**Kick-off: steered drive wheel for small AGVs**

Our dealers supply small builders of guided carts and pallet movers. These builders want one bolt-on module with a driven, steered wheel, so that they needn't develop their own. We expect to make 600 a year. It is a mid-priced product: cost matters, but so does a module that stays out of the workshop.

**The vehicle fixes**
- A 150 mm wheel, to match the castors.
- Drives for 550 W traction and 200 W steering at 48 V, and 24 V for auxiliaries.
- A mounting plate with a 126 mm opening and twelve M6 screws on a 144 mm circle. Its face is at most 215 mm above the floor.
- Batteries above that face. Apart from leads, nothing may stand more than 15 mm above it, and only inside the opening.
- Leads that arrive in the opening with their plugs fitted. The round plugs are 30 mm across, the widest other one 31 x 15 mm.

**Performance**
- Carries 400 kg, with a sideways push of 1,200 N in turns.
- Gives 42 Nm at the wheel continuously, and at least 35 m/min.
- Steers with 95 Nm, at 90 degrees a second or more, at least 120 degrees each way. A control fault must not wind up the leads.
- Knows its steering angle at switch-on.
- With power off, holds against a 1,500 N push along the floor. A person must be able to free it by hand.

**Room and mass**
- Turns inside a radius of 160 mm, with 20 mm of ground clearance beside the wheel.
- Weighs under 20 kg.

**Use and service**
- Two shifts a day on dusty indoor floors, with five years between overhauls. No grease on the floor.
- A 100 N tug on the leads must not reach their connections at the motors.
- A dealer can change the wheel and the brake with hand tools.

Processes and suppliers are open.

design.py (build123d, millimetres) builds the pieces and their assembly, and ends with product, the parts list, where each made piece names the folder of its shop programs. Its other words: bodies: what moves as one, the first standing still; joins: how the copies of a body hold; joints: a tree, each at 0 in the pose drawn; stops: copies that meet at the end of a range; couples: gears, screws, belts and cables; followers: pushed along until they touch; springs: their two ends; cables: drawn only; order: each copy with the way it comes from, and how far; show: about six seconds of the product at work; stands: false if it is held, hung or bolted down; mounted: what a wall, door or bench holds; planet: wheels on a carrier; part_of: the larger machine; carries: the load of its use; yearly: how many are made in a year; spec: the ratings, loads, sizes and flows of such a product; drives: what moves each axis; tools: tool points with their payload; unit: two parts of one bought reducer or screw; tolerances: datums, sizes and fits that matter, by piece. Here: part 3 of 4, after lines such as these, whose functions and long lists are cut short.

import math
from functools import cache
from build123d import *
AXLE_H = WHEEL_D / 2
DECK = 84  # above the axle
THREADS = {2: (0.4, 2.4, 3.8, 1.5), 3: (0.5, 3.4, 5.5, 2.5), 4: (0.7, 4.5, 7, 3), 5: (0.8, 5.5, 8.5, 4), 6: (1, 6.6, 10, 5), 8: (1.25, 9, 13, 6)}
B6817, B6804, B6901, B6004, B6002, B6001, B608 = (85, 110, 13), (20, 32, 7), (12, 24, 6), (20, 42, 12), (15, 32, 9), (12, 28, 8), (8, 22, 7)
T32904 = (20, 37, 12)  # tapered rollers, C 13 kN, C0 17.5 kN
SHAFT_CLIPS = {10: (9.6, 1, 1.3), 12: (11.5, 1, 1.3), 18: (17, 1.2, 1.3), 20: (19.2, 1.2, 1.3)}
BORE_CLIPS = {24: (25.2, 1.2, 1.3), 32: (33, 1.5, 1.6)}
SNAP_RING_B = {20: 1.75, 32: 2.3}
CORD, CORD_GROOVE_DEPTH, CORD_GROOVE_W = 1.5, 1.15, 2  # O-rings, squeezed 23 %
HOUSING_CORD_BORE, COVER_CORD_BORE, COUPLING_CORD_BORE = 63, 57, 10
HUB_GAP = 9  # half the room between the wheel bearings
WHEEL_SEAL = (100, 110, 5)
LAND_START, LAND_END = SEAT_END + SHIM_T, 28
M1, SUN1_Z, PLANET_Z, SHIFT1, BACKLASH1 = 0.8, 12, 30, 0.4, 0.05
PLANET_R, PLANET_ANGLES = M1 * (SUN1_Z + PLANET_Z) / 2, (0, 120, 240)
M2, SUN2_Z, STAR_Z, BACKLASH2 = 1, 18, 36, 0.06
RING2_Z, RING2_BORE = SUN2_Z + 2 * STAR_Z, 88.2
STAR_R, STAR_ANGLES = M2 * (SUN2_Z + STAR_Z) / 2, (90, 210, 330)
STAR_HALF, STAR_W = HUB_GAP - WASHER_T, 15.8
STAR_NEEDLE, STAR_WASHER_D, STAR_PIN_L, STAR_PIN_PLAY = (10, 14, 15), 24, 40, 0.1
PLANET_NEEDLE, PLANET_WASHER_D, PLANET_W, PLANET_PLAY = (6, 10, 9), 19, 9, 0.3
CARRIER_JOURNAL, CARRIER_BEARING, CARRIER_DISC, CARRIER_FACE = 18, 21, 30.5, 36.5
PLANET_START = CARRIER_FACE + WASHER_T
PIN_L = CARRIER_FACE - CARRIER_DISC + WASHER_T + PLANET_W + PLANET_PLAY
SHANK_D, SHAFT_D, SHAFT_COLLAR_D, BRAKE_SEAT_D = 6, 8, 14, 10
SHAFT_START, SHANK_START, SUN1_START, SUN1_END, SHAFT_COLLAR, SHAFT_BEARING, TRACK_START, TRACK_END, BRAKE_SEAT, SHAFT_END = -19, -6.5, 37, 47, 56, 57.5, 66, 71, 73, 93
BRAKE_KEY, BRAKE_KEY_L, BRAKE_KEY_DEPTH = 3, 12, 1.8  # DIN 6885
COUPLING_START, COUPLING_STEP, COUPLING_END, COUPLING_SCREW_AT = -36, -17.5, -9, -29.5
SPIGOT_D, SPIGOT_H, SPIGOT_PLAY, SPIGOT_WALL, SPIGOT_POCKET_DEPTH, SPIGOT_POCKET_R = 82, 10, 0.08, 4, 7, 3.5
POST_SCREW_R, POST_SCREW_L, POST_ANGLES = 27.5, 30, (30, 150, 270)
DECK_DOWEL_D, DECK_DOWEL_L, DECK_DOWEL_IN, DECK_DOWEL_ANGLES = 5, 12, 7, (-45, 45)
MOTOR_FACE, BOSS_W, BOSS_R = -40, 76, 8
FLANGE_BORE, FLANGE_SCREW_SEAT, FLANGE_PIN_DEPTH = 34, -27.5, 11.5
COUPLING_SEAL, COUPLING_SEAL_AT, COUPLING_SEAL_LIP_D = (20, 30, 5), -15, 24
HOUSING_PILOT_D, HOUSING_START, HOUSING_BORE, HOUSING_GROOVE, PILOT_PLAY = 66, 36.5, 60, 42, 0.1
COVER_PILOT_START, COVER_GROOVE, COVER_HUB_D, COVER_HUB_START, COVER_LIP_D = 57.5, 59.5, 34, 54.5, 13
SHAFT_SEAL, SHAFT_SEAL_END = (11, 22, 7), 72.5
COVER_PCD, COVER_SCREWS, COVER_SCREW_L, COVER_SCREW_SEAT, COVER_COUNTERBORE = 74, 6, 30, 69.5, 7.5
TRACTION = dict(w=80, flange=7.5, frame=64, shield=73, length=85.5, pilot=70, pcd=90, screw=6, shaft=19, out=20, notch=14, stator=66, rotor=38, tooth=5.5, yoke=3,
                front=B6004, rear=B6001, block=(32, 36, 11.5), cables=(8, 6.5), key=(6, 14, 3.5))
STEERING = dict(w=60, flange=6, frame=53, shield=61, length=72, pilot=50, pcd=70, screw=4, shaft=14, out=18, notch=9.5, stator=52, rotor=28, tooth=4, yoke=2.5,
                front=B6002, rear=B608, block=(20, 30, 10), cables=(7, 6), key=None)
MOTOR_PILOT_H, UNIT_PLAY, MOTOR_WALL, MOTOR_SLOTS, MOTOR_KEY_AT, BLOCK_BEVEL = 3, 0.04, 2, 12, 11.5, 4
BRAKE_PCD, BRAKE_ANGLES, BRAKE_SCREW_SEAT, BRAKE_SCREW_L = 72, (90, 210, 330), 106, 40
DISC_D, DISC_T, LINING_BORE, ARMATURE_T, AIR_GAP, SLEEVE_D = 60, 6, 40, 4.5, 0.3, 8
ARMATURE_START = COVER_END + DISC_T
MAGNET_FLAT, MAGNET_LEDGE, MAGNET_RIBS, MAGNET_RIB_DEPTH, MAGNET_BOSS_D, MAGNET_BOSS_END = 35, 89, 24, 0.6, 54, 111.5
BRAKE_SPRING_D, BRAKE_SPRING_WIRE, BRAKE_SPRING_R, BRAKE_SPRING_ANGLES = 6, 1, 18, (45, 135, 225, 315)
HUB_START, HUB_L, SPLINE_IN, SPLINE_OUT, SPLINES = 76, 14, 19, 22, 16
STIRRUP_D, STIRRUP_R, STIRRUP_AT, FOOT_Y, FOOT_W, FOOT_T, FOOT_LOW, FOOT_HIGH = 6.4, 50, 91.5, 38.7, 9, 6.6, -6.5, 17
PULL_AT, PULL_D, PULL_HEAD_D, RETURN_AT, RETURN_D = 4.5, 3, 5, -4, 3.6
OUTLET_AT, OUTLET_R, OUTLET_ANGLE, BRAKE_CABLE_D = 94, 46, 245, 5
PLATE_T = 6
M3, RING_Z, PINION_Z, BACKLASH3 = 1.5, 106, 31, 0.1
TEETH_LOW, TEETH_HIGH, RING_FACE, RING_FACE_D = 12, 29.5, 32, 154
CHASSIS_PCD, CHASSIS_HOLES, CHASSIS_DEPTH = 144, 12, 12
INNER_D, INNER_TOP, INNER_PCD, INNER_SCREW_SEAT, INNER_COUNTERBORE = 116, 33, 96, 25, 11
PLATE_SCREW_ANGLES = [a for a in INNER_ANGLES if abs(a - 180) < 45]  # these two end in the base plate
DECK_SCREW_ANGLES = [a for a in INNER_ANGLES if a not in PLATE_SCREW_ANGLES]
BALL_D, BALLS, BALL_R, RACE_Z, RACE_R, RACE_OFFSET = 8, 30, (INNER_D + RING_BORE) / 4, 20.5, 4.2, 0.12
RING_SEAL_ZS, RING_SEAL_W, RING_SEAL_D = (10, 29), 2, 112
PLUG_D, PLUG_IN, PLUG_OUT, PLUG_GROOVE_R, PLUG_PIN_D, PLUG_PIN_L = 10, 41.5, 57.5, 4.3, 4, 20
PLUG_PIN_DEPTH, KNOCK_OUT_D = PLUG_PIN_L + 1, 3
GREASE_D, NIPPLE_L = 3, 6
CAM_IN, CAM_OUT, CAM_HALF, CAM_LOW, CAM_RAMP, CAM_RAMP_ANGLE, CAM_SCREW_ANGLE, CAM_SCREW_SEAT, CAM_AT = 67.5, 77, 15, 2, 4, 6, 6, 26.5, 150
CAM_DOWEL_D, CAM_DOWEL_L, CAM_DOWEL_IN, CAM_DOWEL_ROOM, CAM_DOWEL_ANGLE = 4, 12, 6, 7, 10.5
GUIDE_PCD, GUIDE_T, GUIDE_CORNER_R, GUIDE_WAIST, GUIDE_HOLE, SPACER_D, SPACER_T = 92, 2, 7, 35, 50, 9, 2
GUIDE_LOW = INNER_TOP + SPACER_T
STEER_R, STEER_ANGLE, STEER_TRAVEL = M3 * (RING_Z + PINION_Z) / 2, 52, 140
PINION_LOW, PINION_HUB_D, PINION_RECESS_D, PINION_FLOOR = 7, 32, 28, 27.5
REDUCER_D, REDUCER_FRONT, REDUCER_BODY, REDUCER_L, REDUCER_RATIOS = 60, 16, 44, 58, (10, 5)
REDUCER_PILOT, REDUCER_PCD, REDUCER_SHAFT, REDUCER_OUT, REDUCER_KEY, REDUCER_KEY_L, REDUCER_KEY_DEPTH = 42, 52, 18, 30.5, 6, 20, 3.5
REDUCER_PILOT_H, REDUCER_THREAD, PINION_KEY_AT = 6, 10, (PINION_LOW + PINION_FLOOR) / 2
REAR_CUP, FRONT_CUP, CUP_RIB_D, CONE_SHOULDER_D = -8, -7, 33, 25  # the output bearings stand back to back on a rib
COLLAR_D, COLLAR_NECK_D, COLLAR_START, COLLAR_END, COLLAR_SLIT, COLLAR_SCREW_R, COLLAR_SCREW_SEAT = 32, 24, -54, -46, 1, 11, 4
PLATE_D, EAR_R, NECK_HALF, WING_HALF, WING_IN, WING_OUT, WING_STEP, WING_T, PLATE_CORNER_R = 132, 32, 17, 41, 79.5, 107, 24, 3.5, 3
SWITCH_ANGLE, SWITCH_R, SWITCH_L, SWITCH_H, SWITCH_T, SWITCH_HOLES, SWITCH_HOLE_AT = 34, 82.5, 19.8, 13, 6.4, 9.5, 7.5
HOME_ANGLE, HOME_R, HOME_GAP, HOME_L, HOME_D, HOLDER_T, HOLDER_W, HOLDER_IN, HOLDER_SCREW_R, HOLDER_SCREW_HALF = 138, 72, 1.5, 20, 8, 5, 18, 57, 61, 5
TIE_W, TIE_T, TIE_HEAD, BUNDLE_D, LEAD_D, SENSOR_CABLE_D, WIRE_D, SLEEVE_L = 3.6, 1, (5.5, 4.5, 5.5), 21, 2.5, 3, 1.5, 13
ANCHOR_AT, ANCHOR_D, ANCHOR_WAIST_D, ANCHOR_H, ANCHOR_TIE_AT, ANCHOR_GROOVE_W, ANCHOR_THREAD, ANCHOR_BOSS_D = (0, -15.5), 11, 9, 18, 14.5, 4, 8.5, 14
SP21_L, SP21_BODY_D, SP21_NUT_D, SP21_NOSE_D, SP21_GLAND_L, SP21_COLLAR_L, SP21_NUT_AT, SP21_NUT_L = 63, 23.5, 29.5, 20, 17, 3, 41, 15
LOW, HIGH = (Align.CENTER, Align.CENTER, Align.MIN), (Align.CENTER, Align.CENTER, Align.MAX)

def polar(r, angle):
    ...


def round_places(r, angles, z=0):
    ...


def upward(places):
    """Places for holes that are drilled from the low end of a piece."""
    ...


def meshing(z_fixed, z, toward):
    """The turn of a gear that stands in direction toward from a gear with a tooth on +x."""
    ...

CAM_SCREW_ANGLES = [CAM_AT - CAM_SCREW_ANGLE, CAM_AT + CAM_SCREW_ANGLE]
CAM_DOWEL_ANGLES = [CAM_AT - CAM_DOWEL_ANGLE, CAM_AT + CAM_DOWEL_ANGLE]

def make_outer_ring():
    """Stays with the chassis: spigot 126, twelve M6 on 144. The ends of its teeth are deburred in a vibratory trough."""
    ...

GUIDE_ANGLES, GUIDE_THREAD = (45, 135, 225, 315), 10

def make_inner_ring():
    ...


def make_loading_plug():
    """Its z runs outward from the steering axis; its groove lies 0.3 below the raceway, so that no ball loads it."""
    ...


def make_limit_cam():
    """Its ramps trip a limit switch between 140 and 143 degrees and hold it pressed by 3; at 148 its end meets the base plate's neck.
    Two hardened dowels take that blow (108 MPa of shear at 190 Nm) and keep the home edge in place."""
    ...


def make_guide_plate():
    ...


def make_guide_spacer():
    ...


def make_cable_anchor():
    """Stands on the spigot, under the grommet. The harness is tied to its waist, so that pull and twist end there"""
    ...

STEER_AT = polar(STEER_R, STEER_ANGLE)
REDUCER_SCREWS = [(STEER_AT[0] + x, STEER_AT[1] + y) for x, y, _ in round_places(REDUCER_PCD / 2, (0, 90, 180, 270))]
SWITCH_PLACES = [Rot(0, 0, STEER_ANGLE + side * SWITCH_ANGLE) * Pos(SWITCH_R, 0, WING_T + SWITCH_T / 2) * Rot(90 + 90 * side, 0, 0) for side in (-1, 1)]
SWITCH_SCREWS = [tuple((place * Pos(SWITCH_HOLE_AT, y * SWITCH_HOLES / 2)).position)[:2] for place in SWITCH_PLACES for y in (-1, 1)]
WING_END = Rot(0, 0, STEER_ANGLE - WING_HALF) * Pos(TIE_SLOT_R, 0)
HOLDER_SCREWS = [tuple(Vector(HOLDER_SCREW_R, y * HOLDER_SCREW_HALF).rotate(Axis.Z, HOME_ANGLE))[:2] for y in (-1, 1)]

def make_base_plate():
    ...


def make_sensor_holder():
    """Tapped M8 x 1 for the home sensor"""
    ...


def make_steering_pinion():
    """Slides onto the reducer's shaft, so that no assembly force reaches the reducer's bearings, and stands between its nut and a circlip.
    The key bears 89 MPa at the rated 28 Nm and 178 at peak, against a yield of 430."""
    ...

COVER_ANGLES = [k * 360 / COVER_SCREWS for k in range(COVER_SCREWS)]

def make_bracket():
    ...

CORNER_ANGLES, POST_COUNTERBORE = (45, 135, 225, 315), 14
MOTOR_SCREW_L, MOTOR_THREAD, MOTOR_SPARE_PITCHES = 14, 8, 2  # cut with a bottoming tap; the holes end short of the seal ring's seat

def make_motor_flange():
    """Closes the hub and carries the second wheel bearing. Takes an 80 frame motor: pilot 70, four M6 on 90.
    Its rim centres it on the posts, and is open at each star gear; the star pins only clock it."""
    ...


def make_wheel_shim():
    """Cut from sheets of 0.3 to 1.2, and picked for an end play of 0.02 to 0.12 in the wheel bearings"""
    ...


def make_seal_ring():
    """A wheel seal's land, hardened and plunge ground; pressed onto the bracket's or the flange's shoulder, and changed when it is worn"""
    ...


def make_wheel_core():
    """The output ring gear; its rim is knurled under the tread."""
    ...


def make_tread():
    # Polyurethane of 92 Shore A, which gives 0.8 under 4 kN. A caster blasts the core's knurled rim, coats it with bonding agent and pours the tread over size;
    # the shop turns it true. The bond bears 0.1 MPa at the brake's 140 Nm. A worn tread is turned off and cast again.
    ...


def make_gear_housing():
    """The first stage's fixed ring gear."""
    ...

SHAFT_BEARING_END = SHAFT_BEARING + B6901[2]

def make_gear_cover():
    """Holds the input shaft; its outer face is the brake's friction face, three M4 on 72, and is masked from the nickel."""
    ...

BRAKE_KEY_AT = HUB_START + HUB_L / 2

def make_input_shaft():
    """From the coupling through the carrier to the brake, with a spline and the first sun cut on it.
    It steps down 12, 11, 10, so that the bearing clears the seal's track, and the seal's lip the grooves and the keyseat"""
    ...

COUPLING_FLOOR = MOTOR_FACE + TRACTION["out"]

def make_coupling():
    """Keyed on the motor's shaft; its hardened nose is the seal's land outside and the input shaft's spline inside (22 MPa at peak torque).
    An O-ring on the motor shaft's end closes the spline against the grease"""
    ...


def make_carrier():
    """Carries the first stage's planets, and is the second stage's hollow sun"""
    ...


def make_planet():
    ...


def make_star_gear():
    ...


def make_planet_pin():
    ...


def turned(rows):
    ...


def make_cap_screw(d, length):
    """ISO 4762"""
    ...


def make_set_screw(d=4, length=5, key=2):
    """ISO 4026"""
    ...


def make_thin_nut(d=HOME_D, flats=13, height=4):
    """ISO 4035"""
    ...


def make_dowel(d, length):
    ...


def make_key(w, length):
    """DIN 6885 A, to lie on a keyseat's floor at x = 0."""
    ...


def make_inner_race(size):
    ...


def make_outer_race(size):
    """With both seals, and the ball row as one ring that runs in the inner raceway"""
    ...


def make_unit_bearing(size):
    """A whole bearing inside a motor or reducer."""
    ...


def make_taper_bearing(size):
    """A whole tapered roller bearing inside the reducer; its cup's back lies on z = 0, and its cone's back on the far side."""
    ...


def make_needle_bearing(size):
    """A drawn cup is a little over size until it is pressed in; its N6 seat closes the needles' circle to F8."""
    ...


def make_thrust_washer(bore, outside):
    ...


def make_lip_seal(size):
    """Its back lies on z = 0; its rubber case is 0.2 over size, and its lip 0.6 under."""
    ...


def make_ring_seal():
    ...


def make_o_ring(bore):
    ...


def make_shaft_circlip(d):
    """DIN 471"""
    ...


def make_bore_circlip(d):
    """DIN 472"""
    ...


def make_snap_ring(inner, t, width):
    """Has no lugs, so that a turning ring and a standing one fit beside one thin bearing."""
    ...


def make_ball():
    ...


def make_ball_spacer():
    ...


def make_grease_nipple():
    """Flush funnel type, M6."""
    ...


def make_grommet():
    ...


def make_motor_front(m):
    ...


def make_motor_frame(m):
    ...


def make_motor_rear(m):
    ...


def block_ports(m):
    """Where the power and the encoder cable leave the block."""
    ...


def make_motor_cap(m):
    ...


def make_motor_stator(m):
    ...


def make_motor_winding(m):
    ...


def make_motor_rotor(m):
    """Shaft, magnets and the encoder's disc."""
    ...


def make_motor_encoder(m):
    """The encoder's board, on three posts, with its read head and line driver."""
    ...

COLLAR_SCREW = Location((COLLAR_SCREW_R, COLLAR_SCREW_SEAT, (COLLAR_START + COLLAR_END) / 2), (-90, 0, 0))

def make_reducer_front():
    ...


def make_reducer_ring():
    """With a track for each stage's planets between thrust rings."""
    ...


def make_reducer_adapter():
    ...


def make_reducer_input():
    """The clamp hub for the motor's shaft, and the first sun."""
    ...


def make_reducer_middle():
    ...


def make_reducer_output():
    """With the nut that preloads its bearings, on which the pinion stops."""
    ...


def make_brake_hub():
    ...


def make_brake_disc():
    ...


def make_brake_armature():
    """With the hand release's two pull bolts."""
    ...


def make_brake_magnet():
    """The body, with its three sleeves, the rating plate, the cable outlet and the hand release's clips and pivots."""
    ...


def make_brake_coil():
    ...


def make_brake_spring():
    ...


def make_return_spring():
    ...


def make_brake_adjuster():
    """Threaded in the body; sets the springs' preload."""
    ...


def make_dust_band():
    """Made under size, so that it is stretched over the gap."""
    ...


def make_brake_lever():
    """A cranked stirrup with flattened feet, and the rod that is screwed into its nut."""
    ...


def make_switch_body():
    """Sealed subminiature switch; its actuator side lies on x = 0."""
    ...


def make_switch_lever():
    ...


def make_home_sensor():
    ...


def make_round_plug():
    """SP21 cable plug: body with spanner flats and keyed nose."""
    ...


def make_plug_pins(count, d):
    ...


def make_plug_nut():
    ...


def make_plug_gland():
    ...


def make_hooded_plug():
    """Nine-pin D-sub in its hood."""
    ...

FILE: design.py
def make_strip_plug(ways, pitch, length):
    """A white single-row housing with a polarising rib, a collar and a latch at each end."""
    with BuildPart() as plug:
        Box((ways + 0.4) * pitch, 1.3 * pitch, length, align=LOW)
        with Locations((0, 0.7 * pitch, length)):
            Box(0.6 * pitch, 0.4 * pitch, 0.6 * length, align=HIGH)
        with Locations((0, 0, 0.3 * length)):
            Box((ways + 0.7) * pitch, 1.6 * pitch, 0.12 * length, align=LOW)
        with Locations([(x * (ways + 0.6) * pitch / 2, 0, 0.55 * length) for x in (-1, 1)]):
            Box(0.3 * pitch, 0.6 * pitch, 0.35 * length, align=LOW)
        with Locations((0, 0, length)):
            with GridLocations(pitch, 0, ways, 1):
                Cylinder(0.33 * pitch, length / 2, align=HIGH, mode=Mode.SUBTRACT)
    return plug.part


def make_marker_sleeve():
    return turned([(0, 0), (BRAKE_CABLE_D + 0.8, 0), (BRAKE_CABLE_D + 0.8, SLEEVE_L, 1), (0, SLEEVE_L)])


def make_ferrule():
    return turned([(0, 0), (2.4, 0), (2.4, 2), (1.3, 2.5), (1.3, 6), (0, 6)])


def make_cable_tie(wide, high):
    """A loop round z, wide by high inside, with its head on +y."""
    with BuildPart() as tie:
        with BuildSketch():
            r = wide / 2 - 0.01 if wide == high else 0.5
            RectangleRounded(wide + 2 * TIE_T, high + 2 * TIE_T, r + TIE_T)
            RectangleRounded(wide, high, r, mode=Mode.SUBTRACT)
        extrude(amount=TIE_W / 2, both=True)
        with Locations((0, high / 2 + TIE_T / 2, 0)):
            Box(*TIE_HEAD, align=(Align.CENTER, Align.MIN, Align.CENTER))
    return tie.part


def anchor_loop(more):
    """Round the bundle and the anchor's waist, so much further out."""
    big, small, apart = BUNDLE_D / 2 + more, ANCHOR_WAIST_D / 2 + more, -ANCHOR_AT[1]
    lean = math.degrees(math.asin((big - small) / apart))
    (bx, by), (sx, sy) = polar(big, -lean), polar(small, -lean)
    sy -= apart
    with BuildSketch() as sketch:
        with BuildLine():
            ThreePointArc((bx, by), (0, big), (-bx, by))
            ThreePointArc((sx, sy), (0, -apart - small), (-sx, sy))
            for side in (1, -1):
                Line((side * bx, by), (side * sx, sy))
        make_face()
    return sketch.sketch


def make_anchor_tie():
    with BuildPart() as tie:
        extrude(anchor_loop(TIE_T), TIE_W / 2, both=True)
        extrude(anchor_loop(0), TIE_W / 2, both=True, mode=Mode.SUBTRACT)
        with Locations((0, BUNDLE_D / 2 + TIE_T / 2, 0)):
            Box(*TIE_HEAD, align=(Align.CENTER, Align.MIN, Align.CENTER))
    return tie.part


# ======== Places

AXLE = Pos(0, 0, AXLE_H) * Location(Plane.YZ)
ON_DECK = Pos(0, 0, AXLE_H + DECK)
ON_SPIGOT = ON_DECK * Pos(0, 0, SPIGOT_H)
FLIP, UP = Rot(180, 0, 0), Vector(0, 0, 1)
ROTOR = AXLE * Rot(0, 0, 180 / SUN1_Z)  # the first sun shows a gap to each planet
WHEEL = AXLE * Rot(0, 0, STAR_ANGLES[0] % (360 / RING2_Z))
TRACTION_AT = AXLE * Pos(0, 0, MOTOR_FACE)
REDUCER_AT = ON_DECK * Pos(*STEER_AT)
PINION_AT = REDUCER_AT * Rot(0, 0, meshing(RING_Z, PINION_Z, STEER_ANGLE))
STEERING_AT = REDUCER_AT * Pos(0, 0, -REDUCER_L) * Rot(0, 0, -90)
STARS = [AXLE * Pos(*polar(STAR_R, a)) * Rot(0, 0, meshing(SUN2_Z, STAR_Z, a)) for a in STAR_ANGLES]
PLANETS = [AXLE * Pos(*polar(PLANET_R, a)) for a in PLANET_ANGLES]
SWITCHES = [ON_DECK * place for place in SWITCH_PLACES]
HOME_AT = ON_DECK * Rot(0, 0, HOME_ANGLE) * Pos(HOME_R, 0)
HOME_FACE = HOME_AT * Pos(0, 0, CAM_LOW - HOME_GAP)
LOADING_ANGLE, BALL_STEP = 180, 5.99
BALL_TURNS = [0] + [180 + BALL_STEP * (k - BALLS) for k in range(1, 2 * BALLS)]  # a ball, a spacer, a ball ...; a little wider at the loading hole, where the last ball goes in


def aimed(start, way):
    return Location(Plane(start, x_dir=Vector(way).cross(UP).cross(Vector(way)), z_dir=way))


def spot(place, *p):
    return (place * Pos(*p)).position


# The harness lies coiled on top as delivered. In the vehicle the coil's two ties are cut, and it is the loop that takes the steering's twist:
# every lead runs through it, with 480 to 670 of it free beyond the anchor.
BUNDLE = Spline((0, 0, 187), (8, 8, 213), (24, 26, 229), (39, 54, 237), (27, 85, 229), (-7, 93, 216), (-37, 71, 212), (-42, 35, 223), (-18, 14, 241), (13, 25, 252), (27, 57, 253), (11, 87, 245),
                (-19, 90, 238), (-37, 68, 237), (-26, 42, 232), tangents=((0.08, 0.08, 1), (0.75, -0.55, -0.35)), tangent_scalars=(1, 1))
BUNDLE_TIES, BUNDLE_STEPS, WING_TIE = (0.045, 0.1, 0.545, 0.625), 40, (15.2, 18)
ENCODER_PLUG, POWER_PLUG = aimed((82, 27, 212), (1, 0.04, -0.92)), aimed((61, 56, 215), (1, 0, -0.34))
HOODED_PLUG, WHITE_PLUG = aimed((-52, 17, 214), (-0.5, -0.7, -0.38)), aimed((55, 35, 231), (0.6, 0.6, 0.55))
MOTOR_TIE, MOTOR_TIE_AT = (15.2, 8.6), aimed((-54, 0, 145), (1, 0, 0.85))
BRAKE_SLEEVE = aimed((60, 75, 233), (0.6, 0.65, 0.45))
FERRULES = [aimed((71, 89, 231), (-0.3, -0.3, -1)), aimed((74, 88, 232), (-0.2, -0.2, -1)), aimed((-41, 2, 203), (-0.1, -1, -0.15)), aimed((-40, 13, 202), (0, -1, -0.5))]
SMALL_PLUGS = [aimed((52, 18, 227), (0.9, 0.3, -0.3)), aimed((54, 26, 219), (0.8, 0.2, -0.55)), aimed((42, 60, 254), (0.4, 1, -0.2))]


def in_bundle(t, up=0, across=0):
    """A place on the bundle, t from 0 at the anchor to 1."""
    way = BUNDLE % t
    return Location(Plane(BUNDLE @ t, x_dir=UP.cross(way), z_dir=way)) * Pos(-across, up)


def strand(up, across, end):
    return [in_bundle(k / BUNDLE_STEPS, up, across).position for k in range(round(BUNDLE_STEPS * end) + 1)]


def cable(d, start, way, points, plug, hangs=None, finish="black rubber"):
    """Hangs: the body of a round plug, which hangs on the cable by its gland."""
    path = Spline(start, *points, plug.position, tangents=(way, Plane(plug).z_dir), tangent_scalars=(1, 1))
    count = max(round(path.length / 10), 3)
    stations = [("fork", path @ (k / count), path % (k / count)) for k in range(count)]
    stations += [(hangs or "fork", spot(plug, 0, 0, z), path % 1) for z in ((0, SP21_NUT_AT) if hangs else (0,))]
    return {"d": d, "finish": finish, "through": [[body, [round(v, 2) for v in at], [round(v, 3) for v in toward]] for body, at, toward in stations]}


def harness():
    traction, steering = ([spot(place, *p) for p in block_ports(m)] for place, m in ((TRACTION_AT, TRACTION), (STEERING_AT, STEERING)))
    outlet = AXLE * Rot(0, 0, OUTLET_ANGLE) * Pos(OUTLET_R, 5, OUTLET_AT)
    switches = [(spot(place, SWITCH_H, 0, 0), Plane(place).x_dir) for place in SWITCHES]
    return [
        cable(TRACTION["cables"][0], traction[0], (1, 0, 0),  # traction power
              [(-78, -5, 124), (-59, -3.5, 140.5), (-54, -3.5, 145), (-43, -4, 153.5), (-27, -4.5, 160.5), (-8.5, -5, 171.5),
               *strand(4.5, 3.8, 1), (-7.5, 34.5, 226), (21, 49.5, 219), (41.5, 53.5, 219.5)], POWER_PLUG, "power plug"),
        cable(TRACTION["cables"][1], traction[1], (1, 0, 0),  # traction encoder
              [(-78, 5, 124.5), (-59, 4, 140.5), (-54, 4, 145), (-43, 3.5, 153.5), (-26.5, 3, 161.5), (-11, 2, 173.5),
               *strand(4.6, -3.6, 1), (-0.5, 37, 231.5), (19.5, 35.5, 218.5), (39.5, 36, 216), (66.5, 31, 220.5)], ENCODER_PLUG, "encoder plug"),
        cable(STEERING["cables"][0], steering[0], (0, 0, 1),  # steering power
              [(100, 82.5, 85), (104.5, 70.5, 108), (114.5, 53, 131), (111.5, 33, 147), (99, 24, 154), (81.5, 12.5, 152), (65, -2, 149.5), (50.5, -6.5, 153.5), (36, -7, 160.5),
               (22, -6.5, 164.5), (8.5, -3.5, 174.5), *strand(-3.1, 3.9, 1), (-9, 32, 214.5), (16, 29.5, 205.5), (37, 28.5, 214.5)], WHITE_PLUG),
        cable(STEERING["cables"][1], steering[1], (0, 0, 1),  # steering encoder
              [(99, 73, 85), (101, 64, 108), (107, 53, 131), (106, 40.5, 149.5), (99.5, 32.5, 154.5), (79.5, 20, 153.5), (62.5, 4, 149.5), (50, 0, 152.5), (35.5, -0.5, 159.5),
               (21.5, 0.5, 164), (6.5, 2, 171.5), *strand(-1.9, -2.7, 0.925), (-35.5, 49, 228), (-40.5, 33.5, 219.5)], HOODED_PLUG),
        cable(BRAKE_CABLE_D, outlet.position, Plane(outlet).y_dir,  # brake
              [(92.5, -3, 28.5), (91, 15, 32.5), (94, 34, 43.5), (100, 47, 62), (104.5, 48.5, 90), (114.5, 43.5, 120.5), (113, 31, 140), (99.5, 23.5, 147.5), (80, 16.5, 146.5),
               (63, 8.5, 145), (48.5, 5.5, 151.5), (35.5, 5.5, 159.5), (23, 5.5, 165.5), (8.5, 6, 175), *strand(-7.4, -1.2, 1), (-6.5, 40, 214), (16, 47, 210), (38, 59, 216.5)], BRAKE_SLEEVE),
        cable(LEAD_D, *switches[0],  # limit switch
              [(103, 33, 164.5), (107.5, 34.5, 158.5), (106.5, 34, 151), (102, 33, 147), (80, 23, 149), (62, 11, 149), (51, 8.5, 153.5), (36.5, 9, 161), (20, 9, 166), (4.5, 8.5, 176),
               *strand(-5.6, -5.9, 1), (-4.5, 34, 217), (13.5, 22.5, 210), (39.5, 18.5, 228)], SMALL_PLUGS[0]),
        cable(LEAD_D, *switches[1],  # limit switch
              [(7, 108, 164.5), (8, 113, 158.5), (9, 111.5, 150.5), (10.5, 101.5, 144.5), (22, 70, 147.5), (36, 57, 149.5), (52, 47, 148.5), (67, 33, 143), (68, 18, 141),
               (61.5, 11, 142), (48.5, 9, 149), (34.5, 9, 158), (19, 9, 163), (1, 8.5, 174), *strand(-2.6, -7.4, 1), (-8, 33, 220.5), (19.5, 29.5, 216), (46, 24.5, 222)], SMALL_PLUGS[1]),
        cable(SENSOR_CABLE_D, spot(HOME_FACE, 0, 0, -HOME_L), (0, 0, -1),  # home sensor
              [(-55.5, 43.5, 130), (-58.5, 28.5, 128), (-54, 15.5, 136.5), (-41, 9, 153), (-25.5, 7.5, 165.5), (-11, 6.5, 175),
               *strand(0.9, -7, 0.925), (-17.5, 45.5, 243.5), (-3.5, 39, 253), (28, 39, 265)], SMALL_PLUGS[2]),
        *[cable(WIRE_D, spot(BRAKE_SLEEVE, 0, side, SLEEVE_L), Plane(BRAKE_SLEEVE).z_dir, [], ferrule, finish=finish) for side, ferrule, finish in zip((1, -1), FERRULES, ("black plastic", "red plastic"))],
        *[cable(WIRE_D, spot(HOODED_PLUG, z, 0, -SLEEVE_L), (0, -1, -0.5), [], ferrule, finish=finish)  # the steering encoder's back-up pair, out of its cable
          for z, ferrule, finish in zip((1, -1), FERRULES[2:], ("#2f7fd0 plastic", "black plastic"))],
    ]


if __name__ == "__main__":
    wheel_inner, wheel_outer, wheel_seal, seal_ring = make_inner_race(B6817), make_outer_race(B6817), make_lip_seal(WHEEL_SEAL), make_seal_ring()
    star_gear, star_needle, star_washer, star_pin = make_star_gear(), make_needle_bearing(STAR_NEEDLE), make_thrust_washer(STAR_NEEDLE[0], STAR_WASHER_D), make_dowel(STAR_NEEDLE[0], STAR_PIN_L)
    planet, planet_needle, planet_washer, planet_pin = make_planet(), make_needle_bearing(PLANET_NEEDLE), make_thrust_washer(PLANET_NEEDLE[0], PLANET_WASHER_D), make_planet_pin()
    ball, ball_spacer, ring_seal, guide_spacer, deck_dowel = make_ball(), make_ball_spacer(), make_ring_seal(), make_guide_spacer(), make_dowel(DECK_DOWEL_D, DECK_DOWEL_L)
    shaft_clip, reducer_bearing, brake_spring, return_spring = make_shaft_circlip(BRAKE_SEAT_D), make_taper_bearing(T32904), make_brake_spring(), make_return_spring()
    switch_body, switch_lever = make_switch_body(), make_switch_lever()
    round_plug, plug_nut, plug_gland, small_plug, ferrule, bundle_tie = make_round_plug(), make_plug_nut(), make_plug_gland(), make_strip_plug(3, 2.5, 8), make_ferrule(), make_cable_tie(BUNDLE_D, BUNDLE_D)
    race = [ON_DECK * Rot(0, 0, LOADING_ANGLE + a) * Pos(BALL_R, 0, RACE_Z) * Rot(90, 0, 0) for a in BALL_TURNS]
    assembly = Compound(children=[
        ON_DECK * make_outer_ring(),  # Outer ring-1
        ON_DECK * Rot(0, 0, CAM_AT) * Pos(0, 0, CAM_LOW) * make_limit_cam(),  # Limit cam-1
        *[ON_DECK * Pos(p) * make_cap_screw(4, 25) for p in round_places(CHASSIS_PCD / 2, CAM_SCREW_ANGLES, CAM_SCREW_SEAT)],  # Cam screw
        *[ON_DECK * Pos(p) * make_dowel(CAM_DOWEL_D, CAM_DOWEL_L) for p in round_places(CHASSIS_PCD / 2, CAM_DOWEL_ANGLES, TEETH_LOW + CAM_DOWEL_IN - CAM_DOWEL_L)],  # Cam dowel
        *[place * ball for place in race[::2]],  # Ball
        *[place * ball_spacer for place in race[1::2]],  # Ball spacer
        ON_DECK * make_inner_ring(),  # Inner ring-1

        *[ON_DECK * Pos(0, 0, z) * ring_seal for z in RING_SEAL_ZS],  # Ring seal
        ON_DECK * Location(Plane((0, 0, RACE_Z), x_dir=(0, -1, 0), z_dir=(-1, 0, 0))) * make_loading_plug(),  # Loading plug-1
        ON_DECK * Pos(-INNER_PCD / 2, 0, INNER_TOP - PLUG_PIN_DEPTH) * make_dowel(PLUG_PIN_D, PLUG_PIN_L),  # Plug pin-1
        ON_DECK * Pos(INNER_PCD / 2, 0, INNER_TOP) * make_grease_nipple(),  # Grease nipple-1
        *[ON_DECK * Pos(p) * make_cap_screw(6, 35) for p in round_places(INNER_PCD / 2, DECK_SCREW_ANGLES, INNER_SCREW_SEAT)],  # Ring screw
        *[ON_DECK * Pos(p) * make_cap_screw(6, 25) for p in round_places(INNER_PCD / 2, PLATE_SCREW_ANGLES, INNER_SCREW_SEAT)],  # Short ring screw
        *[ON_DECK * Pos(p) * guide_spacer for p in round_places(GUIDE_PCD / 2, GUIDE_ANGLES, INNER_TOP)],  # Guide spacer
        ON_DECK * Pos(0, 0, GUIDE_LOW) * make_guide_plate(),  # Guide plate-1
        ON_DECK * Pos(0, 0, GUIDE_LOW) * make_grommet(),  # Grommet-1
        *[ON_DECK * Pos(p) * make_cap_screw(5, 12) for p in round_places(GUIDE_PCD / 2, GUIDE_ANGLES, GUIDE_LOW + GUIDE_T)],  # Guide screw
        ON_DECK * make_base_plate(),  # Base plate-1
        *[ON_DECK * Pos(p) * deck_dowel for p in round_places(INNER_PCD / 2, DECK_DOWEL_ANGLES, -DECK_DOWEL_IN)],  # Deck dowel
        Pos(0, 0, AXLE_H) * make_bracket(),  # Bracket-1
        ON_SPIGOT * Pos(ANCHOR_AT) * make_cable_anchor(),  # Cable anchor-1
        ON_SPIGOT * Pos(*ANCHOR_AT, ANCHOR_H) * make_cap_screw(4, 25),  # Anchor screw-1
        WHEEL * make_wheel_core(),  # Wheel core-1
        WHEEL * make_tread(),  # Tread-1
        *[AXLE * side * Pos(0, 0, HUB_GAP) * wheel_inner for side in (Pos(), FLIP)],  # Wheel bearing inner
        *[AXLE * side * Pos(0, 0, HUB_GAP) * wheel_outer for side in (Pos(), FLIP)],  # Wheel bearing outer
        *[AXLE * side * Pos(0, 0, LAND_START + 0.2) * wheel_seal for side in (Pos(), FLIP)],  # Wheel seal
        *[AXLE * side * seal_ring for side in (Pos(), FLIP)],  # Seal ring
        AXLE * Pos(0, 0, -LAND_START) * make_wheel_shim(),  # Wheel shim-1
        *[place * Pos(0, 0, -STAR_PIN_L / 2) * star_pin for place in STARS],  # Star pin
        *[place * Pos(0, 0, z) * star_washer for z in (STAR_HALF, -HUB_GAP) for place in STARS],  # Star washer
        *[place * Pos(0, 0, -STAR_W / 2) * star_gear for place in STARS],  # Star gear
        *[place * Pos(0, 0, -STAR_NEEDLE[2] / 2) * star_needle for place in STARS],  # Star needle bearing
        AXLE * make_carrier(),  # Carrier-1
        AXLE * Pos(0, 0, CARRIER_BEARING) * make_inner_race(B6804),  # Carrier bearing inner-1
        AXLE * Pos(0, 0, CARRIER_BEARING) * make_outer_race(B6804),  # Carrier bearing outer-1
        AXLE * Pos(0, 0, CARRIER_BEARING) * FLIP * make_snap_ring(*SHAFT_CLIPS[20][:2], SNAP_RING_B[20]),  # Carrier circlip-1
        AXLE * Pos(0, 0, CARRIER_BEARING) * FLIP * make_snap_ring(BORE_CLIPS[32][0] - 2 * SNAP_RING_B[32], BORE_CLIPS[32][1], SNAP_RING_B[32]),  # Hub circlip-1
        *[place * Pos(0, 0, CARRIER_FACE) * planet_washer for place in PLANETS],  # Planet washer
        *[place * Pos(0, 0, PLANET_START + 0.1) * planet for place in PLANETS],  # Planet
        *[place * Pos(0, 0, PLANET_START + 0.1) * planet_needle for place in PLANETS],  # Planet needle bearing
        *[place * Pos(0, 0, CARRIER_DISC + PIN_L) * planet_pin for place in PLANETS],  # Planet pin
        AXLE * make_gear_housing(),  # Gear housing-1
        AXLE * Pos(0, 0, HOUSING_GROOVE + CORD_GROOVE_W / 2) * make_o_ring(HOUSING_CORD_BORE),  # Housing O-ring-1
        AXLE * make_gear_cover(),  # Gear cover-1
        AXLE * Pos(0, 0, COVER_GROOVE + CORD_GROOVE_W / 2) * make_o_ring(COVER_CORD_BORE),  # Cover O-ring-1
        *[AXLE * Pos(p) * make_cap_screw(4, COVER_SCREW_L) for p in round_places(COVER_PCD / 2, COVER_ANGLES, COVER_SCREW_SEAT)],  # Cover screw
        AXLE * Pos(0, 0, SHAFT_SEAL_END) * FLIP * make_lip_seal(SHAFT_SEAL),  # Shaft seal-1
        AXLE * Pos(0, 0, SHAFT_BEARING) * make_inner_race(B6901),  # Shaft bearing inner-1
        AXLE * Pos(0, 0, SHAFT_BEARING) * make_outer_race(B6901),  # Shaft bearing outer-1
        AXLE * Pos(0, 0, SHAFT_BEARING) * FLIP * make_bore_circlip(B6901[1]),  # Cover circlip-1
        ROTOR * make_input_shaft(),  # Input shaft-1
        ROTOR * Pos(0, 0, SHAFT_BEARING_END) * make_shaft_circlip(B6901[0]),  # Journal circlip-1
        *[ROTOR * Pos(0, 0, at) * shaft_clip for at in (HUB_START - SHAFT_CLIPS[BRAKE_SEAT_D][1], HUB_START + HUB_L)],  # Shaft circlip
        ROTOR * Pos(BRAKE_SEAT_D / 2 - BRAKE_KEY_DEPTH, 0, BRAKE_KEY_AT) * make_key(BRAKE_KEY, BRAKE_KEY_L),  # Brake key-1
        AXLE * make_motor_flange(),  # Motor flange-1
        AXLE * Pos(0, 0, COUPLING_SEAL_AT) * make_lip_seal(COUPLING_SEAL),  # Coupling seal-1
        *[AXLE * place * make_cap_screw(8, POST_SCREW_L) for place in upward(round_places(POST_SCREW_R, POST_ANGLES, FLANGE_SCREW_SEAT))],  # Flange screw
        ROTOR * make_coupling(),  # Coupling-1
        ROTOR * Pos(0, 0, COUPLING_FLOOR + CORD_GROOVE_DEPTH / 2) * make_o_ring(COUPLING_CORD_BORE),  # Coupling O-ring-1
        ROTOR * Pos(0, -TRACTION["shaft"] / 2 - 5, COUPLING_SCREW_AT) * Rot(90, 0, 0) * make_set_screw(),  # Set screw-1
        ROTOR * Pos(TRACTION["shaft"] / 2 - TRACTION["key"][2], 0, MOTOR_FACE + MOTOR_KEY_AT) * make_key(*TRACTION["key"][:2]),  # Motor key-1
        TRACTION_AT * make_motor_front(TRACTION),  # Traction motor front-1
        TRACTION_AT * make_motor_frame(TRACTION),  # Traction motor frame-1
        TRACTION_AT * make_motor_rear(TRACTION),  # Traction motor rear-1
        TRACTION_AT * make_motor_cap(TRACTION),  # Traction motor cap-1
        TRACTION_AT * make_motor_stator(TRACTION),  # Traction stator-1
        TRACTION_AT * make_motor_winding(TRACTION),  # Traction winding-1
        TRACTION_AT * make_motor_encoder(TRACTION),  # Traction encoder board-1
        TRACTION_AT * Pos(0, 0, -1) * FLIP * make_unit_bearing(TRACTION["front"]),  # Traction front bearing-1
        TRACTION_AT * Pos(0, 0, -TRACTION["frame"] - 0.2) * FLIP * make_unit_bearing(TRACTION["rear"]),  # Traction rear bearing-1
        ROTOR * Pos(0, 0, MOTOR_FACE) * make_motor_rotor(TRACTION),  # Traction rotor-1
        *[TRACTION_AT * place * make_cap_screw(6, MOTOR_SCREW_L) for place in upward(round_places(TRACTION["pcd"] / 2, CORNER_ANGLES, -TRACTION["flange"]))],  # Traction motor screw
        ROTOR * make_brake_hub(),  # Brake hub-1
        ROTOR * make_brake_disc(),  # Brake disc-1
        AXLE * make_brake_armature(),  # Brake armature-1
        AXLE * make_brake_magnet(),  # Brake body-1
        AXLE * make_brake_coil(),  # Brake coil-1
        *[AXLE * Pos(p) * brake_spring for p in round_places(BRAKE_SPRING_R, BRAKE_SPRING_ANGLES, ARMATURE_START + ARMATURE_T)],  # Brake spring
        AXLE * make_brake_adjuster(),  # Brake adjusting ring-1
        AXLE * make_dust_band(),  # Dust band-1
        AXLE * make_brake_lever(),  # Brake lever-1
        *[AXLE * Pos(side * FOOT_Y, RETURN_AT, MAGNET_LEDGE) * return_spring for side in (1, -1)],  # Lever spring
        *[AXLE * Pos(p) * make_cap_screw(4, BRAKE_SCREW_L) for p in round_places(BRAKE_PCD / 2, BRAKE_ANGLES, BRAKE_SCREW_SEAT)],  # Brake screw
        REDUCER_AT * make_reducer_front(),  # Reducer front-1
        REDUCER_AT * make_reducer_ring(),  # Reducer ring-1
        REDUCER_AT * make_reducer_adapter(),  # Reducer adapter-1
        *[REDUCER_AT * place * reducer_bearing for place in (Pos(0, 0, REAR_CUP) * FLIP, Pos(0, 0, FRONT_CUP))],  # Reducer bearing
        REDUCER_AT * make_reducer_input(),  # Reducer input-1
        REDUCER_AT * COLLAR_SCREW * make_cap_screw(3, 10),  # Collar screw-1
        REDUCER_AT * make_reducer_middle(),  # Reducer carrier-1
        PINION_AT * make_reducer_output(),  # Reducer output-1
        *[ON_DECK * Pos(*p, PLATE_T) * make_cap_screw(5, 14) for p in REDUCER_SCREWS],  # Reducer screw
        PINION_AT * Pos(REDUCER_SHAFT / 2 - REDUCER_KEY_DEPTH, 0, PINION_KEY_AT) * make_key(REDUCER_KEY, REDUCER_KEY_L),  # Pinion key-1
        PINION_AT * make_steering_pinion(),  # Steering pinion-1
        PINION_AT * Pos(0, 0, PINION_FLOOR) * Rot(0, 0, 180) * make_shaft_circlip(REDUCER_SHAFT),  # Pinion circlip-1
        STEERING_AT * make_motor_front(STEERING),  # Steering motor front-1
        STEERING_AT * make_motor_frame(STEERING),  # Steering motor frame-1
        STEERING_AT * make_motor_rear(STEERING),  # Steering motor rear-1
        STEERING_AT * make_motor_cap(STEERING),  # Steering motor cap-1
        STEERING_AT * make_motor_stator(STEERING),  # Steering stator-1
        STEERING_AT * make_motor_winding(STEERING),  # Steering winding-1
        STEERING_AT * make_motor_encoder(STEERING),  # Steering encoder board-1
        STEERING_AT * Pos(0, 0, -1) * FLIP * make_unit_bearing(STEERING["front"]),  # Steering front bearing-1
        STEERING_AT * Pos(0, 0, -STEERING["frame"] - 0.2) * FLIP * make_unit_bearing(STEERING["rear"]),  # Steering rear bearing-1
        STEERING_AT * make_motor_rotor(STEERING),  # Steering rotor-1
        *[STEERING_AT * place * make_cap_screw(4, 16) for place in upward(round_places(STEERING["pcd"] / 2, CORNER_ANGLES, -STEERING["flange"]))],  # Steering motor screw
        *[place * switch_body for place in SWITCHES],  # Limit switch
        *[place * switch_lever for place in SWITCHES],  # Switch lever
        *[ON_DECK * Pos(*p, WING_T + SWITCH_T) * make_cap_screw(2, 10) for p in SWITCH_SCREWS],  # Switch screw
        HOME_AT * Pos(0, 0, -HOLDER_T) * make_sensor_holder(),  # Sensor holder-1
        *[ON_DECK * Pos(*p, -HOLDER_T) * FLIP * make_cap_screw(3, 10) for p in HOLDER_SCREWS],  # Holder screw
        HOME_FACE * make_home_sensor(),  # Home sensor-1
        HOME_AT * Pos(0, 0, -HOLDER_T) * Rot(0, 0, 30) * FLIP * make_thin_nut(),  # Sensor nut-1
        *[place * round_plug for place in (POWER_PLUG, ENCODER_PLUG)],  # Round plug
        *[place * plug_nut for place in (POWER_PLUG, ENCODER_PLUG)],  # Plug nut
        *[place * plug_gland for place in (POWER_PLUG, ENCODER_PLUG)],  # Plug gland
        POWER_PLUG * make_plug_pins(4, 2.5),  # Power pins-1
        ENCODER_PLUG * make_plug_pins(9, 1),  # Encoder pins-1
        HOODED_PLUG * Rot(0, 0, 90) * make_hooded_plug(),  # Hooded plug-1
        WHITE_PLUG * Rot(0, 0, 80) * make_strip_plug(4, 5, 28),  # White plug-1
        *[place * small_plug for place in SMALL_PLUGS],  # Small plug
        BRAKE_SLEEVE * make_marker_sleeve(),  # Marker sleeve-1
        *[place * ferrule for place in FERRULES],  # Ferrule
        *[in_bundle(t) * bundle_tie for t in BUNDLE_TIES],  # Bundle tie
        ON_SPIGOT * Pos(0, 0, ANCHOR_TIE_AT) * make_anchor_tie(),  # Anchor tie-1
        MOTOR_TIE_AT * Rot(0, 0, 90) * make_cable_tie(*MOTOR_TIE),  # Motor tie-1
        ON_DECK * WING_END * Pos(0, WING_TIE[0] / 2 - 0.1, WING_T - WING_TIE[1] / 2) * Rot(0, 90, 0) * Rot(0, 0, 180) * make_cable_tie(*WING_TIE[::-1]),  # Wing tie-1
    ])


# ======== The product

def many(name, count):
    return [f"{name}-{k + 1}" for k in range(count)]


def one(*names):
    return [f"{name}-1" for name in names]


def made(name, material, finish, **more):
    return {name: {"folder": name.lower().replace(" ", "_"), "material": material, "finish": finish, **more}}


def unit(name, parts):
    """The parts of one bought unit: (piece, material, finish, grams)."""
    return {piece: {"bought": name, "material": material, "finish": finish, "grams": grams} for piece, material, finish, grams in parts}


def motor_parts(axis, grams):
    names = ("motor front", "motor frame", "motor rear", "motor cap", "stator", "winding", "encoder board", "front bearing", "rear bearing", "rotor")
    looks = [("aluminium", "#1b1b1d paint"), ("aluminium", "#1f1f24 paint"), *[("aluminium", "#1b1b1d paint")] * 2, ("electrical steel M270-35A", "steel"), ("copper", "copper"), ("FR4", "green plastic"),
             *[("bearing steel 100Cr6", "steel")] * 2, ("steel C45", "steel")]
    return [(f"{axis} {name}", *look, g) for name, look, g in zip(names, looks, grams)]


def thread(d, start, end, male=False, pitch=None):
    return {"male": male, "d": d, "pitch": pitch or THREADS[d][0], "from": list(start), "to": list(end)}


def screws(size, *names, finish="blackened steel"):
    return {name: {"bought": f"ISO4762 {size}", "finish": finish} for name in names}


def part(name, material="steel", finish="steel", **more):
    return {"bought": name, "material": material, "finish": finish, **more}


def circlip(name):
    return part(name, "spring steel", "blackened steel", flexible=True)


def rubber(name):
    return part(name, "rubber NBR", "black rubber")


def hinge(name, on, moves, place, **more):
    return {"name": name, "type": "hinge", "on": on, "moves": moves, "at": list(place.position), "axis": list(Plane(place).z_dir), **more}


def put(copies, way=None, travel=None, **more):
    return {"put": [copies] if isinstance(copies, str) else copies, **({"from": way, "travel": travel} if way else {}), **more}


def group(name, *steps):
    return {"group": name, "steps": list(steps)}


BRAKE_SIDE, MOTOR_SIDE, ABOVE, BELOW = [1, 0, 0], [-1, 0, 0], [0, 0, 1], [0, 0, -1]
KEY_SIDE, PINION_KEY_SIDE = list(Plane(ROTOR).x_dir), list(Plane(PINION_AT).x_dir)
TRACTION_PARTS = motor_parts("Traction", (135, 335, 120, 110, 450, 300, 15, 69, 22, 440))
STEERING_PARTS = motor_parts("Steering", (60, 135, 60, 55, 225, 150, 10, 30, 12, 185))
REDUCER_PARTS = [("Reducer front", "aluminium", "aluminium", 88), ("Reducer ring", "alloy steel 42CrMo4", "#8a8078 paint", 240), ("Reducer adapter", "aluminium", "aluminium", 102),
                 ("Reducer bearing", "bearing steel 100Cr6", "steel", 56), ("Reducer input", "case-hardening steel 16MnCr5", "steel", 40),
                 ("Reducer carrier", "case-hardening steel 16MnCr5", "steel", 75), ("Reducer output", "case-hardening steel 16MnCr5", "steel", 185)]
BRAKE_PARTS = [("Brake disc", "aluminium", "#5a4032 paint", 36), ("Brake armature", "steel", "zinc steel", 165), ("Brake body", "steel", "#161616 paint", 630), ("Brake coil", "copper", "copper", 125),
               ("Brake spring", "spring steel", "steel", 1.2), ("Brake adjusting ring", "steel", "zinc steel", 184), ("Dust band", "rubber NBR", "#2b2b2b rubber", 14),
               ("Brake lever", "steel", "#121212 paint", 70), ("Lever spring", "spring steel", "steel", 0.1)]
TRACTION_MOTOR, STEERING_MOTOR = (one(*(p[0] for p in parts)) for parts in (TRACTION_PARTS, STEERING_PARTS))
REDUCER = one(*(p[0] for p in REDUCER_PARTS)) + ["Reducer bearing-2"]
BRAKE = one(*(p[0] for p in BRAKE_PARTS)) + many("Brake spring", 4)[1:] + ["Lever spring-2"]
ROUND_PLUGS = [[f"Round plug-{k}", f"Plug nut-{k}", f"Plug gland-{k}", pins] for k, pins in ((1, "Power pins-1"), (2, "Encoder pins-1"))]
CABLE_ENDS = one("Hooded plug", "White plug", "Marker sleeve") + many("Small plug", 3) + many("Ferrule", len(FERRULES))
TIES = many("Bundle tie", len(BUNDLE_TIES)) + one("Wing tie", "Motor tie", "Anchor tie")
RACE = [name for pair in zip(many("Ball", BALLS), many("Ball spacer", BALLS)) for name in pair]
STEER_MIDDLE = CAM_AT - STEER_ANGLE - 180
STOP_FACE = ON_DECK * Rot(0, 0, CAM_AT - CAM_HALF) * Pos((CAM_IN + CAM_OUT - CAM_RAMP) / 2, 0, (CAM_LOW + PLATE_T) / 2)

pieces = {
    **made("Outer ring", "alloy steel 42CrMo4", "blackened steel"),
    **made("Inner ring", "alloy steel 42CrMo4", "blackened steel"),
    **made("Loading plug", "alloy steel 42CrMo4", "steel"),
    **made("Limit cam", "steel C45", "nickel"),
    **made("Guide plate", "stainless steel 304", "stainless steel"),
    **made("Guide spacer", "stainless steel 303", "stainless steel"),
    **made("Cable anchor", "stainless steel 303", "stainless steel"),
    **made("Base plate", "structural steel S355", "blackened steel"),
    **made("Sensor holder", "mild steel S235", "blackened steel"),
    **made("Steering pinion", "case-hardening steel 16MnCr5", "blackened steel"),
    **made("Bracket", "ductile iron", "#1e1e20 paint"),
    **made("Motor flange", "steel C45", "blackened steel"),
    **made("Seal ring", "bearing steel 100Cr6", "steel"),
    **made("Wheel shim", "stainless spring steel 301", "stainless steel"),
    **made("Wheel core", "alloy steel 42CrMo4", "nickel"),
    **made("Tread", "TPU", "#2e2e33 rubber"),
    **made("Gear housing", "alloy steel 42CrMo4", "nickel"),
    **made("Gear cover", "steel C45", "nickel"),
    **made("Input shaft", "case-hardening steel 16MnCr5", "steel"),
    **made("Coupling", "steel C45", "steel"),
    **made("Carrier", "case-hardening steel 16MnCr5", "steel"),
    **made("Planet", "case-hardening steel 16MnCr5", "steel"),
    **made("Star gear", "case-hardening steel 16MnCr5", "steel"),
    **made("Planet pin", "bearing steel 100Cr6", "steel"),
    **unit("servo motor 80 frame 48 V 550 W 1.75 Nm 3000 rpm with incremental encoder, short shaft 19x20", TRACTION_PARTS),
    **unit("servo motor 60 frame 48 V 200 W 0.64 Nm 3000 rpm with absolute encoder, short shaft 14x18", STEERING_PARTS),
    **unit("planetary reducer 60 frame 50:1, 40 Nm rated, 64 Nm peak, tapered roller output bearings for 3 kN radial, shaft 18x23.5 with keyseat and circlip groove", REDUCER_PARTS),
    **unit("spring-applied brake size 06, 4 Nm, 24 V 20 W, with hand release", BRAKE_PARTS),
    **unit("sealed roller lever limit switch 24 V 2 A", [("Limit switch", "PBT-GF30", "black plastic", 2), ("Switch lever", "stainless steel 304", "steel", 0.5)]),
    **unit("SP21 cable plug IP68, keyed", [("Round plug", "PA6", "#1c1c1c plastic", 22), ("Plug nut", "PA6", "#2f7fd0 plastic", 3), ("Plug gland", "PA6", "#2f7fd0 plastic", 5),
                                           ("Power pins", "brass", "gold", 1.1), ("Encoder pins", "brass", "gold", 0.4)]),
    **unit("ball bearing 6817-2RS 85x110x13", [("Wheel bearing inner", "bearing steel 100Cr6", "steel", 100), ("Wheel bearing outer", "bearing steel 100Cr6", "steel", 170)]),
    "Carrier bearing inner": {"bought": "BEARING 6804"}, "Carrier bearing outer": {"bought": "BEARING 6804"},
    "Shaft bearing inner": {"bought": "BEARING 6901"}, "Shaft bearing outer": {"bought": "BEARING 6901"},
    "Star needle bearing": part("drawn cup needle bearing HK1015 10x14x15", "bearing steel 100Cr6", grams=6),
    "Planet needle bearing": part("drawn cup needle bearing HK0609 6x10x9", "bearing steel 100Cr6", grams=2.5),
    "Star washer": part("thrust washer AS1024 10x24x1", "bearing steel 100Cr6"),
    "Planet washer": part("thrust washer AS0619 6x19x1", "bearing steel 100Cr6"),
    "Star pin": part("hardened ground dowel ISO 8734 10x40", "bearing steel 100Cr6"),
    "Cam dowel": part(f"hardened ground dowel ISO 8734 {CAM_DOWEL_D}x{CAM_DOWEL_L}", "bearing steel 100Cr6"),
    "Deck dowel": {"bought": f"ISO2338 {DECK_DOWEL_D}x{DECK_DOWEL_L}"},
    "Plug pin": {"bought": f"ISO2338 {PLUG_PIN_D}x{PLUG_PIN_L}"},
    "Ball": {"bought": f"BALL {BALL_D}"},
    "Ball spacer": part("slewing ring ball spacer 7x4", "acetal (POM)", "white plastic"),
    "Ring seal": rubber("slewing ring lip seal profile, NBR"),
    "Wheel seal": rubber("thin-section radial lip seal 100x110x5 NBR"),
    "Shaft seal": rubber("radial lip seal 11x22x7 NBR"),
    "Coupling seal": rubber("radial lip seal 20x30x5 NBR"),
    **{f"{name} O-ring": {"bought": f"ORING {bore}x{CORD}", "material": "rubber NBR"} for name, bore in (("Housing", HOUSING_CORD_BORE), ("Cover", COVER_CORD_BORE), ("Coupling", COUPLING_CORD_BORE))},
    "Grommet": part("rubber grommet, bore 40, for a hole of 50", "rubber NBR", "#1c1c1e rubber"),
    "Grease nipple": part("flush grease nipple DIN 3405 M6", "brass", "brass", threads=[thread(6, (0, 0, 0), (0, 0, -NIPPLE_L), male=True)]),
    "Brake hub": part("splined brake hub size 06, bore 10"),
    "Brake key": part("parallel key DIN 6885 A 3x3x12"), "Motor key": part("parallel key DIN 6885 A 6x6x14"), "Pinion key": part("parallel key DIN 6885 A 6x6x20"),
    "Shaft circlip": circlip("circlip DIN 471 10x1"), "Journal circlip": circlip("circlip DIN 471 12x1"), "Pinion circlip": circlip("circlip DIN 471 18x1.2"),
    "Carrier circlip": circlip("snap ring WR 20 for shafts"), "Cover circlip": circlip("circlip DIN 472 24x1.2"), "Hub circlip": circlip("snap ring BR 32 for bores"),
    **screws("M4x25", "Cam screw", "Anchor screw", finish="stainless steel"), **screws("M5x12", "Guide screw", finish="stainless steel"), **screws("M6x35", "Ring screw"), **screws("M6x25", "Short ring screw"),
    **screws(f"M4x{COVER_SCREW_L}", "Cover screw"), **screws(f"M8x{POST_SCREW_L}", "Flange screw"), **screws(f"M6x{MOTOR_SCREW_L}", "Traction motor screw"), **screws(f"M4x{BRAKE_SCREW_L}", "Brake screw"),
    **screws("M5x14", "Reducer screw"), **screws("M4x16", "Steering motor screw"), **screws("M2x10", "Switch screw"), **screws("M3x10", "Holder screw", "Collar screw"),
    "Set screw": {"bought": "ISO4026 M4x5"},
    "Sensor nut": {"bought": "ISO4035 M8x1"},
    "Home sensor": part("inductive proximity sensor M8x1 short, 24 V PNP, 2.5 mm", "stainless steel 304", "stainless steel", grams=6, threads=[thread(HOME_D, (0, 0, 0), (0, 0, -HOME_L), male=True, pitch=1)]),
    "Hooded plug": part("D-sub 9 plug with hood", "ABS", "#1a1a1a plastic", grams=16),
    "White plug": part("keyed power plug, 4 ways, 13 A", "PA6", "#eeeae0 plastic", grams=6),
    "Small plug": part("keyed signal plug, 3 ways, pitch 2.5", "PA6", "#eeeae0 plastic"),
    "Marker sleeve": part("heat-shrink marker sleeve", "PVC", "white plastic"),
    "Ferrule": part("wire end ferrule 0.5 mm2", "copper", "tin"),
    "Bundle tie": part("cable tie 3.6 x 100", "PA6", "black plastic", flexible=True),
    "Motor tie": part("cable tie 3.6 x 100", "PA6", "black plastic", flexible=True),
    "Anchor tie": part("cable tie 3.6 x 120", "PA6", "black plastic", flexible=True),
    "Wing tie": part("cable tie 3.6 x 120", "PA6", "black plastic", flexible=True),
}
pieces["Reducer front"]["threads"] = [thread(5, p, (*p[:2], -REDUCER_THREAD)) for p in round_places(REDUCER_PCD / 2, (0, 90, 180, 270))]
pieces["Reducer input"]["threads"] = [thread(3, spot(COLLAR_SCREW, 0, 0, -COLLAR_SCREW_SEAT - COLLAR_SLIT / 2), spot(COLLAR_SCREW, 0, 0, -COLLAR_D / 2 + 1))]
pieces["Reducer adapter"]["threads"] = [thread(4, p, (*p[:2], -REDUCER_BODY)) for p in round_places(STEERING["pcd"] / 2, CORNER_ANGLES, -REDUCER_L)]

bodies = {
    "chassis ring": one("Outer ring", "Limit cam") + many("Cam screw", 2) + many("Cam dowel", 2) + RACE,
    "fork": [*one("Inner ring", "Loading plug", "Plug pin", "Grease nipple", "Guide plate", "Grommet", "Base plate", "Bracket", "Carrier bearing outer", "Hub circlip", "Gear housing",
                  "Housing O-ring", "Gear cover", "Cover O-ring", "Shaft seal", "Shaft bearing outer", "Cover circlip", "Motor flange", "Coupling seal", "Brake body", "Brake coil",
                  "Brake adjusting ring", "Dust band", "Reducer front", "Reducer ring", "Reducer adapter", "Sensor holder", "Home sensor", "Sensor nut", "Wheel shim", "Cable anchor",
                  "Anchor screw"),
             *(copy for name, count in {"Ring seal": 2, "Ring screw": 6, "Short ring screw": 2, "Guide spacer": 4, "Guide screw": 4, "Deck dowel": 2, "Wheel bearing inner": 2, "Seal ring": 2, "Star pin": 3,
                                        "Star washer": 6, "Cover screw": COVER_SCREWS, "Flange screw": 3, "Traction motor screw": 4, "Brake spring": 4, "Lever spring": 2, "Brake screw": 3,
                                        "Reducer bearing": 2, "Reducer screw": 4, "Steering motor screw": 4, "Limit switch": 2, "Switch screw": 4, "Holder screw": 2}.items() for copy in many(name, count)),
             *TRACTION_MOTOR[:-1], *STEERING_MOTOR[:-1], *CABLE_ENDS, *TIES],
    "wheel": one("Wheel core", "Tread") + many("Wheel bearing outer", 2) + many("Wheel seal", 2),
    **{f"star {k}": [f"Star gear-{k}", f"Star needle bearing-{k}"] for k in (1, 2, 3)},
    "carrier": one("Carrier", "Carrier bearing inner", "Carrier circlip") + many("Planet pin", 3) + many("Planet washer", 3),
    **{f"planet {k}": [f"Planet-{k}", f"Planet needle bearing-{k}"] for k in (1, 2, 3)},
    "traction rotor": one("Input shaft", "Shaft bearing inner", "Brake key", "Brake hub", "Brake disc", "Coupling", "Coupling O-ring", "Set screw", "Motor key", "Traction rotor", "Journal circlip") + many("Shaft circlip", 2),
    "pinion": one("Reducer output", "Pinion key", "Steering pinion", "Pinion circlip"),
    "reducer carrier": one("Reducer carrier"),
    "steering rotor": one("Steering rotor", "Reducer input", "Collar screw"),
    "brake lever": one("Brake lever"),
    "armature": one("Brake armature"),
    **{f"switch lever {k}": [f"Switch lever-{k}"] for k in (1, 2)},
    "power plug": ROUND_PLUGS[0],
    "encoder plug": ROUND_PLUGS[1],
}

# The bearing rings that stand still are slip fits, held by shoulders and clips.
# Every screw goes in with medium thread locker, which isn't listed as a join
joins = [
    ["Tread-1", "Wheel core-1", "glue"],  # the bonding agent
    *[[copy, "Wheel core-1", "press"] for copy in many("Wheel bearing outer", 2) + many("Wheel seal", 2)],
    *[[pin, "Bracket-1", "press"] for pin in many("Star pin", 3) + many("Deck dowel", 2)],
    *[[f"{gear} needle bearing-{k}", f"{piece}-{k}", "press"] for gear, piece in (("Star", "Star gear"), ("Planet", "Planet")) for k in (1, 2, 3)],
    *[[pin, "Carrier-1", "press"] for pin in many("Planet pin", 3)],
    ["Carrier bearing inner-1", "Carrier-1", "press"], ["Shaft bearing inner-1", "Input shaft-1", "press"],
    ["Shaft seal-1", "Gear cover-1", "press"], ["Coupling seal-1", "Motor flange-1", "press"], ["Plug pin-1", "Inner ring-1", "press"],
    *[[pin, "Outer ring-1", "press"] for pin in many("Cam dowel", 2)],
    ["Seal ring-1", "Bracket-1", "press"], ["Seal ring-2", "Motor flange-1", "press"],
    ["Anchor tie-1", "Cable anchor-1", "tie"],
    ["Reducer input-1", "Steering rotor-1", "clamp"],  # the reducer's own clamp hub
]

# The motors come with their plugs on, and no plug passes a side way: the leads are laid in the bracket's channel while it is open from above, and base plate,
# slewing ring (bores of 82) and grommet (40) go down over the plugs, one plug at a time. Lifting these three frees a motor's leads again.
# The steps set the plugs in their places last, and leave out the grease in gears and raceway
order = [
    put("Bracket-1"),
    put(many("Deck dowel", 2), ABOVE, 20),
    put("Cable anchor-1", ABOVE, 10),
    put("Anchor screw-1", ABOVE, 30),
    put("Seal ring-1", MOTOR_SIDE, 80),
    put(one("Carrier bearing inner", "Carrier bearing outer"), MOTOR_SIDE, 80),
    put("Hub circlip-1", MOTOR_SIDE, 80),
    put(many("Star pin", 3), MOTOR_SIDE, 75),
    group("carrier", put("Carrier-1"), put(many("Planet washer", 3), BRAKE_SIDE, 10),
          *[step for k in (1, 2, 3) for step in (group(f"planet {k}", put(f"Planet-{k}"), put(f"Planet needle bearing-{k}", BRAKE_SIDE, 15)), put(f"@planet {k}", BRAKE_SIDE, 20))],
          put(many("Planet pin", 3), BRAKE_SIDE, 25)),
    put("@carrier", BRAKE_SIDE, 75),
    put("Carrier circlip-1", MOTOR_SIDE, 80),

    group("wheel", put("Wheel core-1"), put("Tread-1", in_place="poured"), put(["Wheel bearing inner-1", "Wheel bearing outer-1"], BRAKE_SIDE, 30), put("Wheel seal-1", BRAKE_SIDE, 15)),
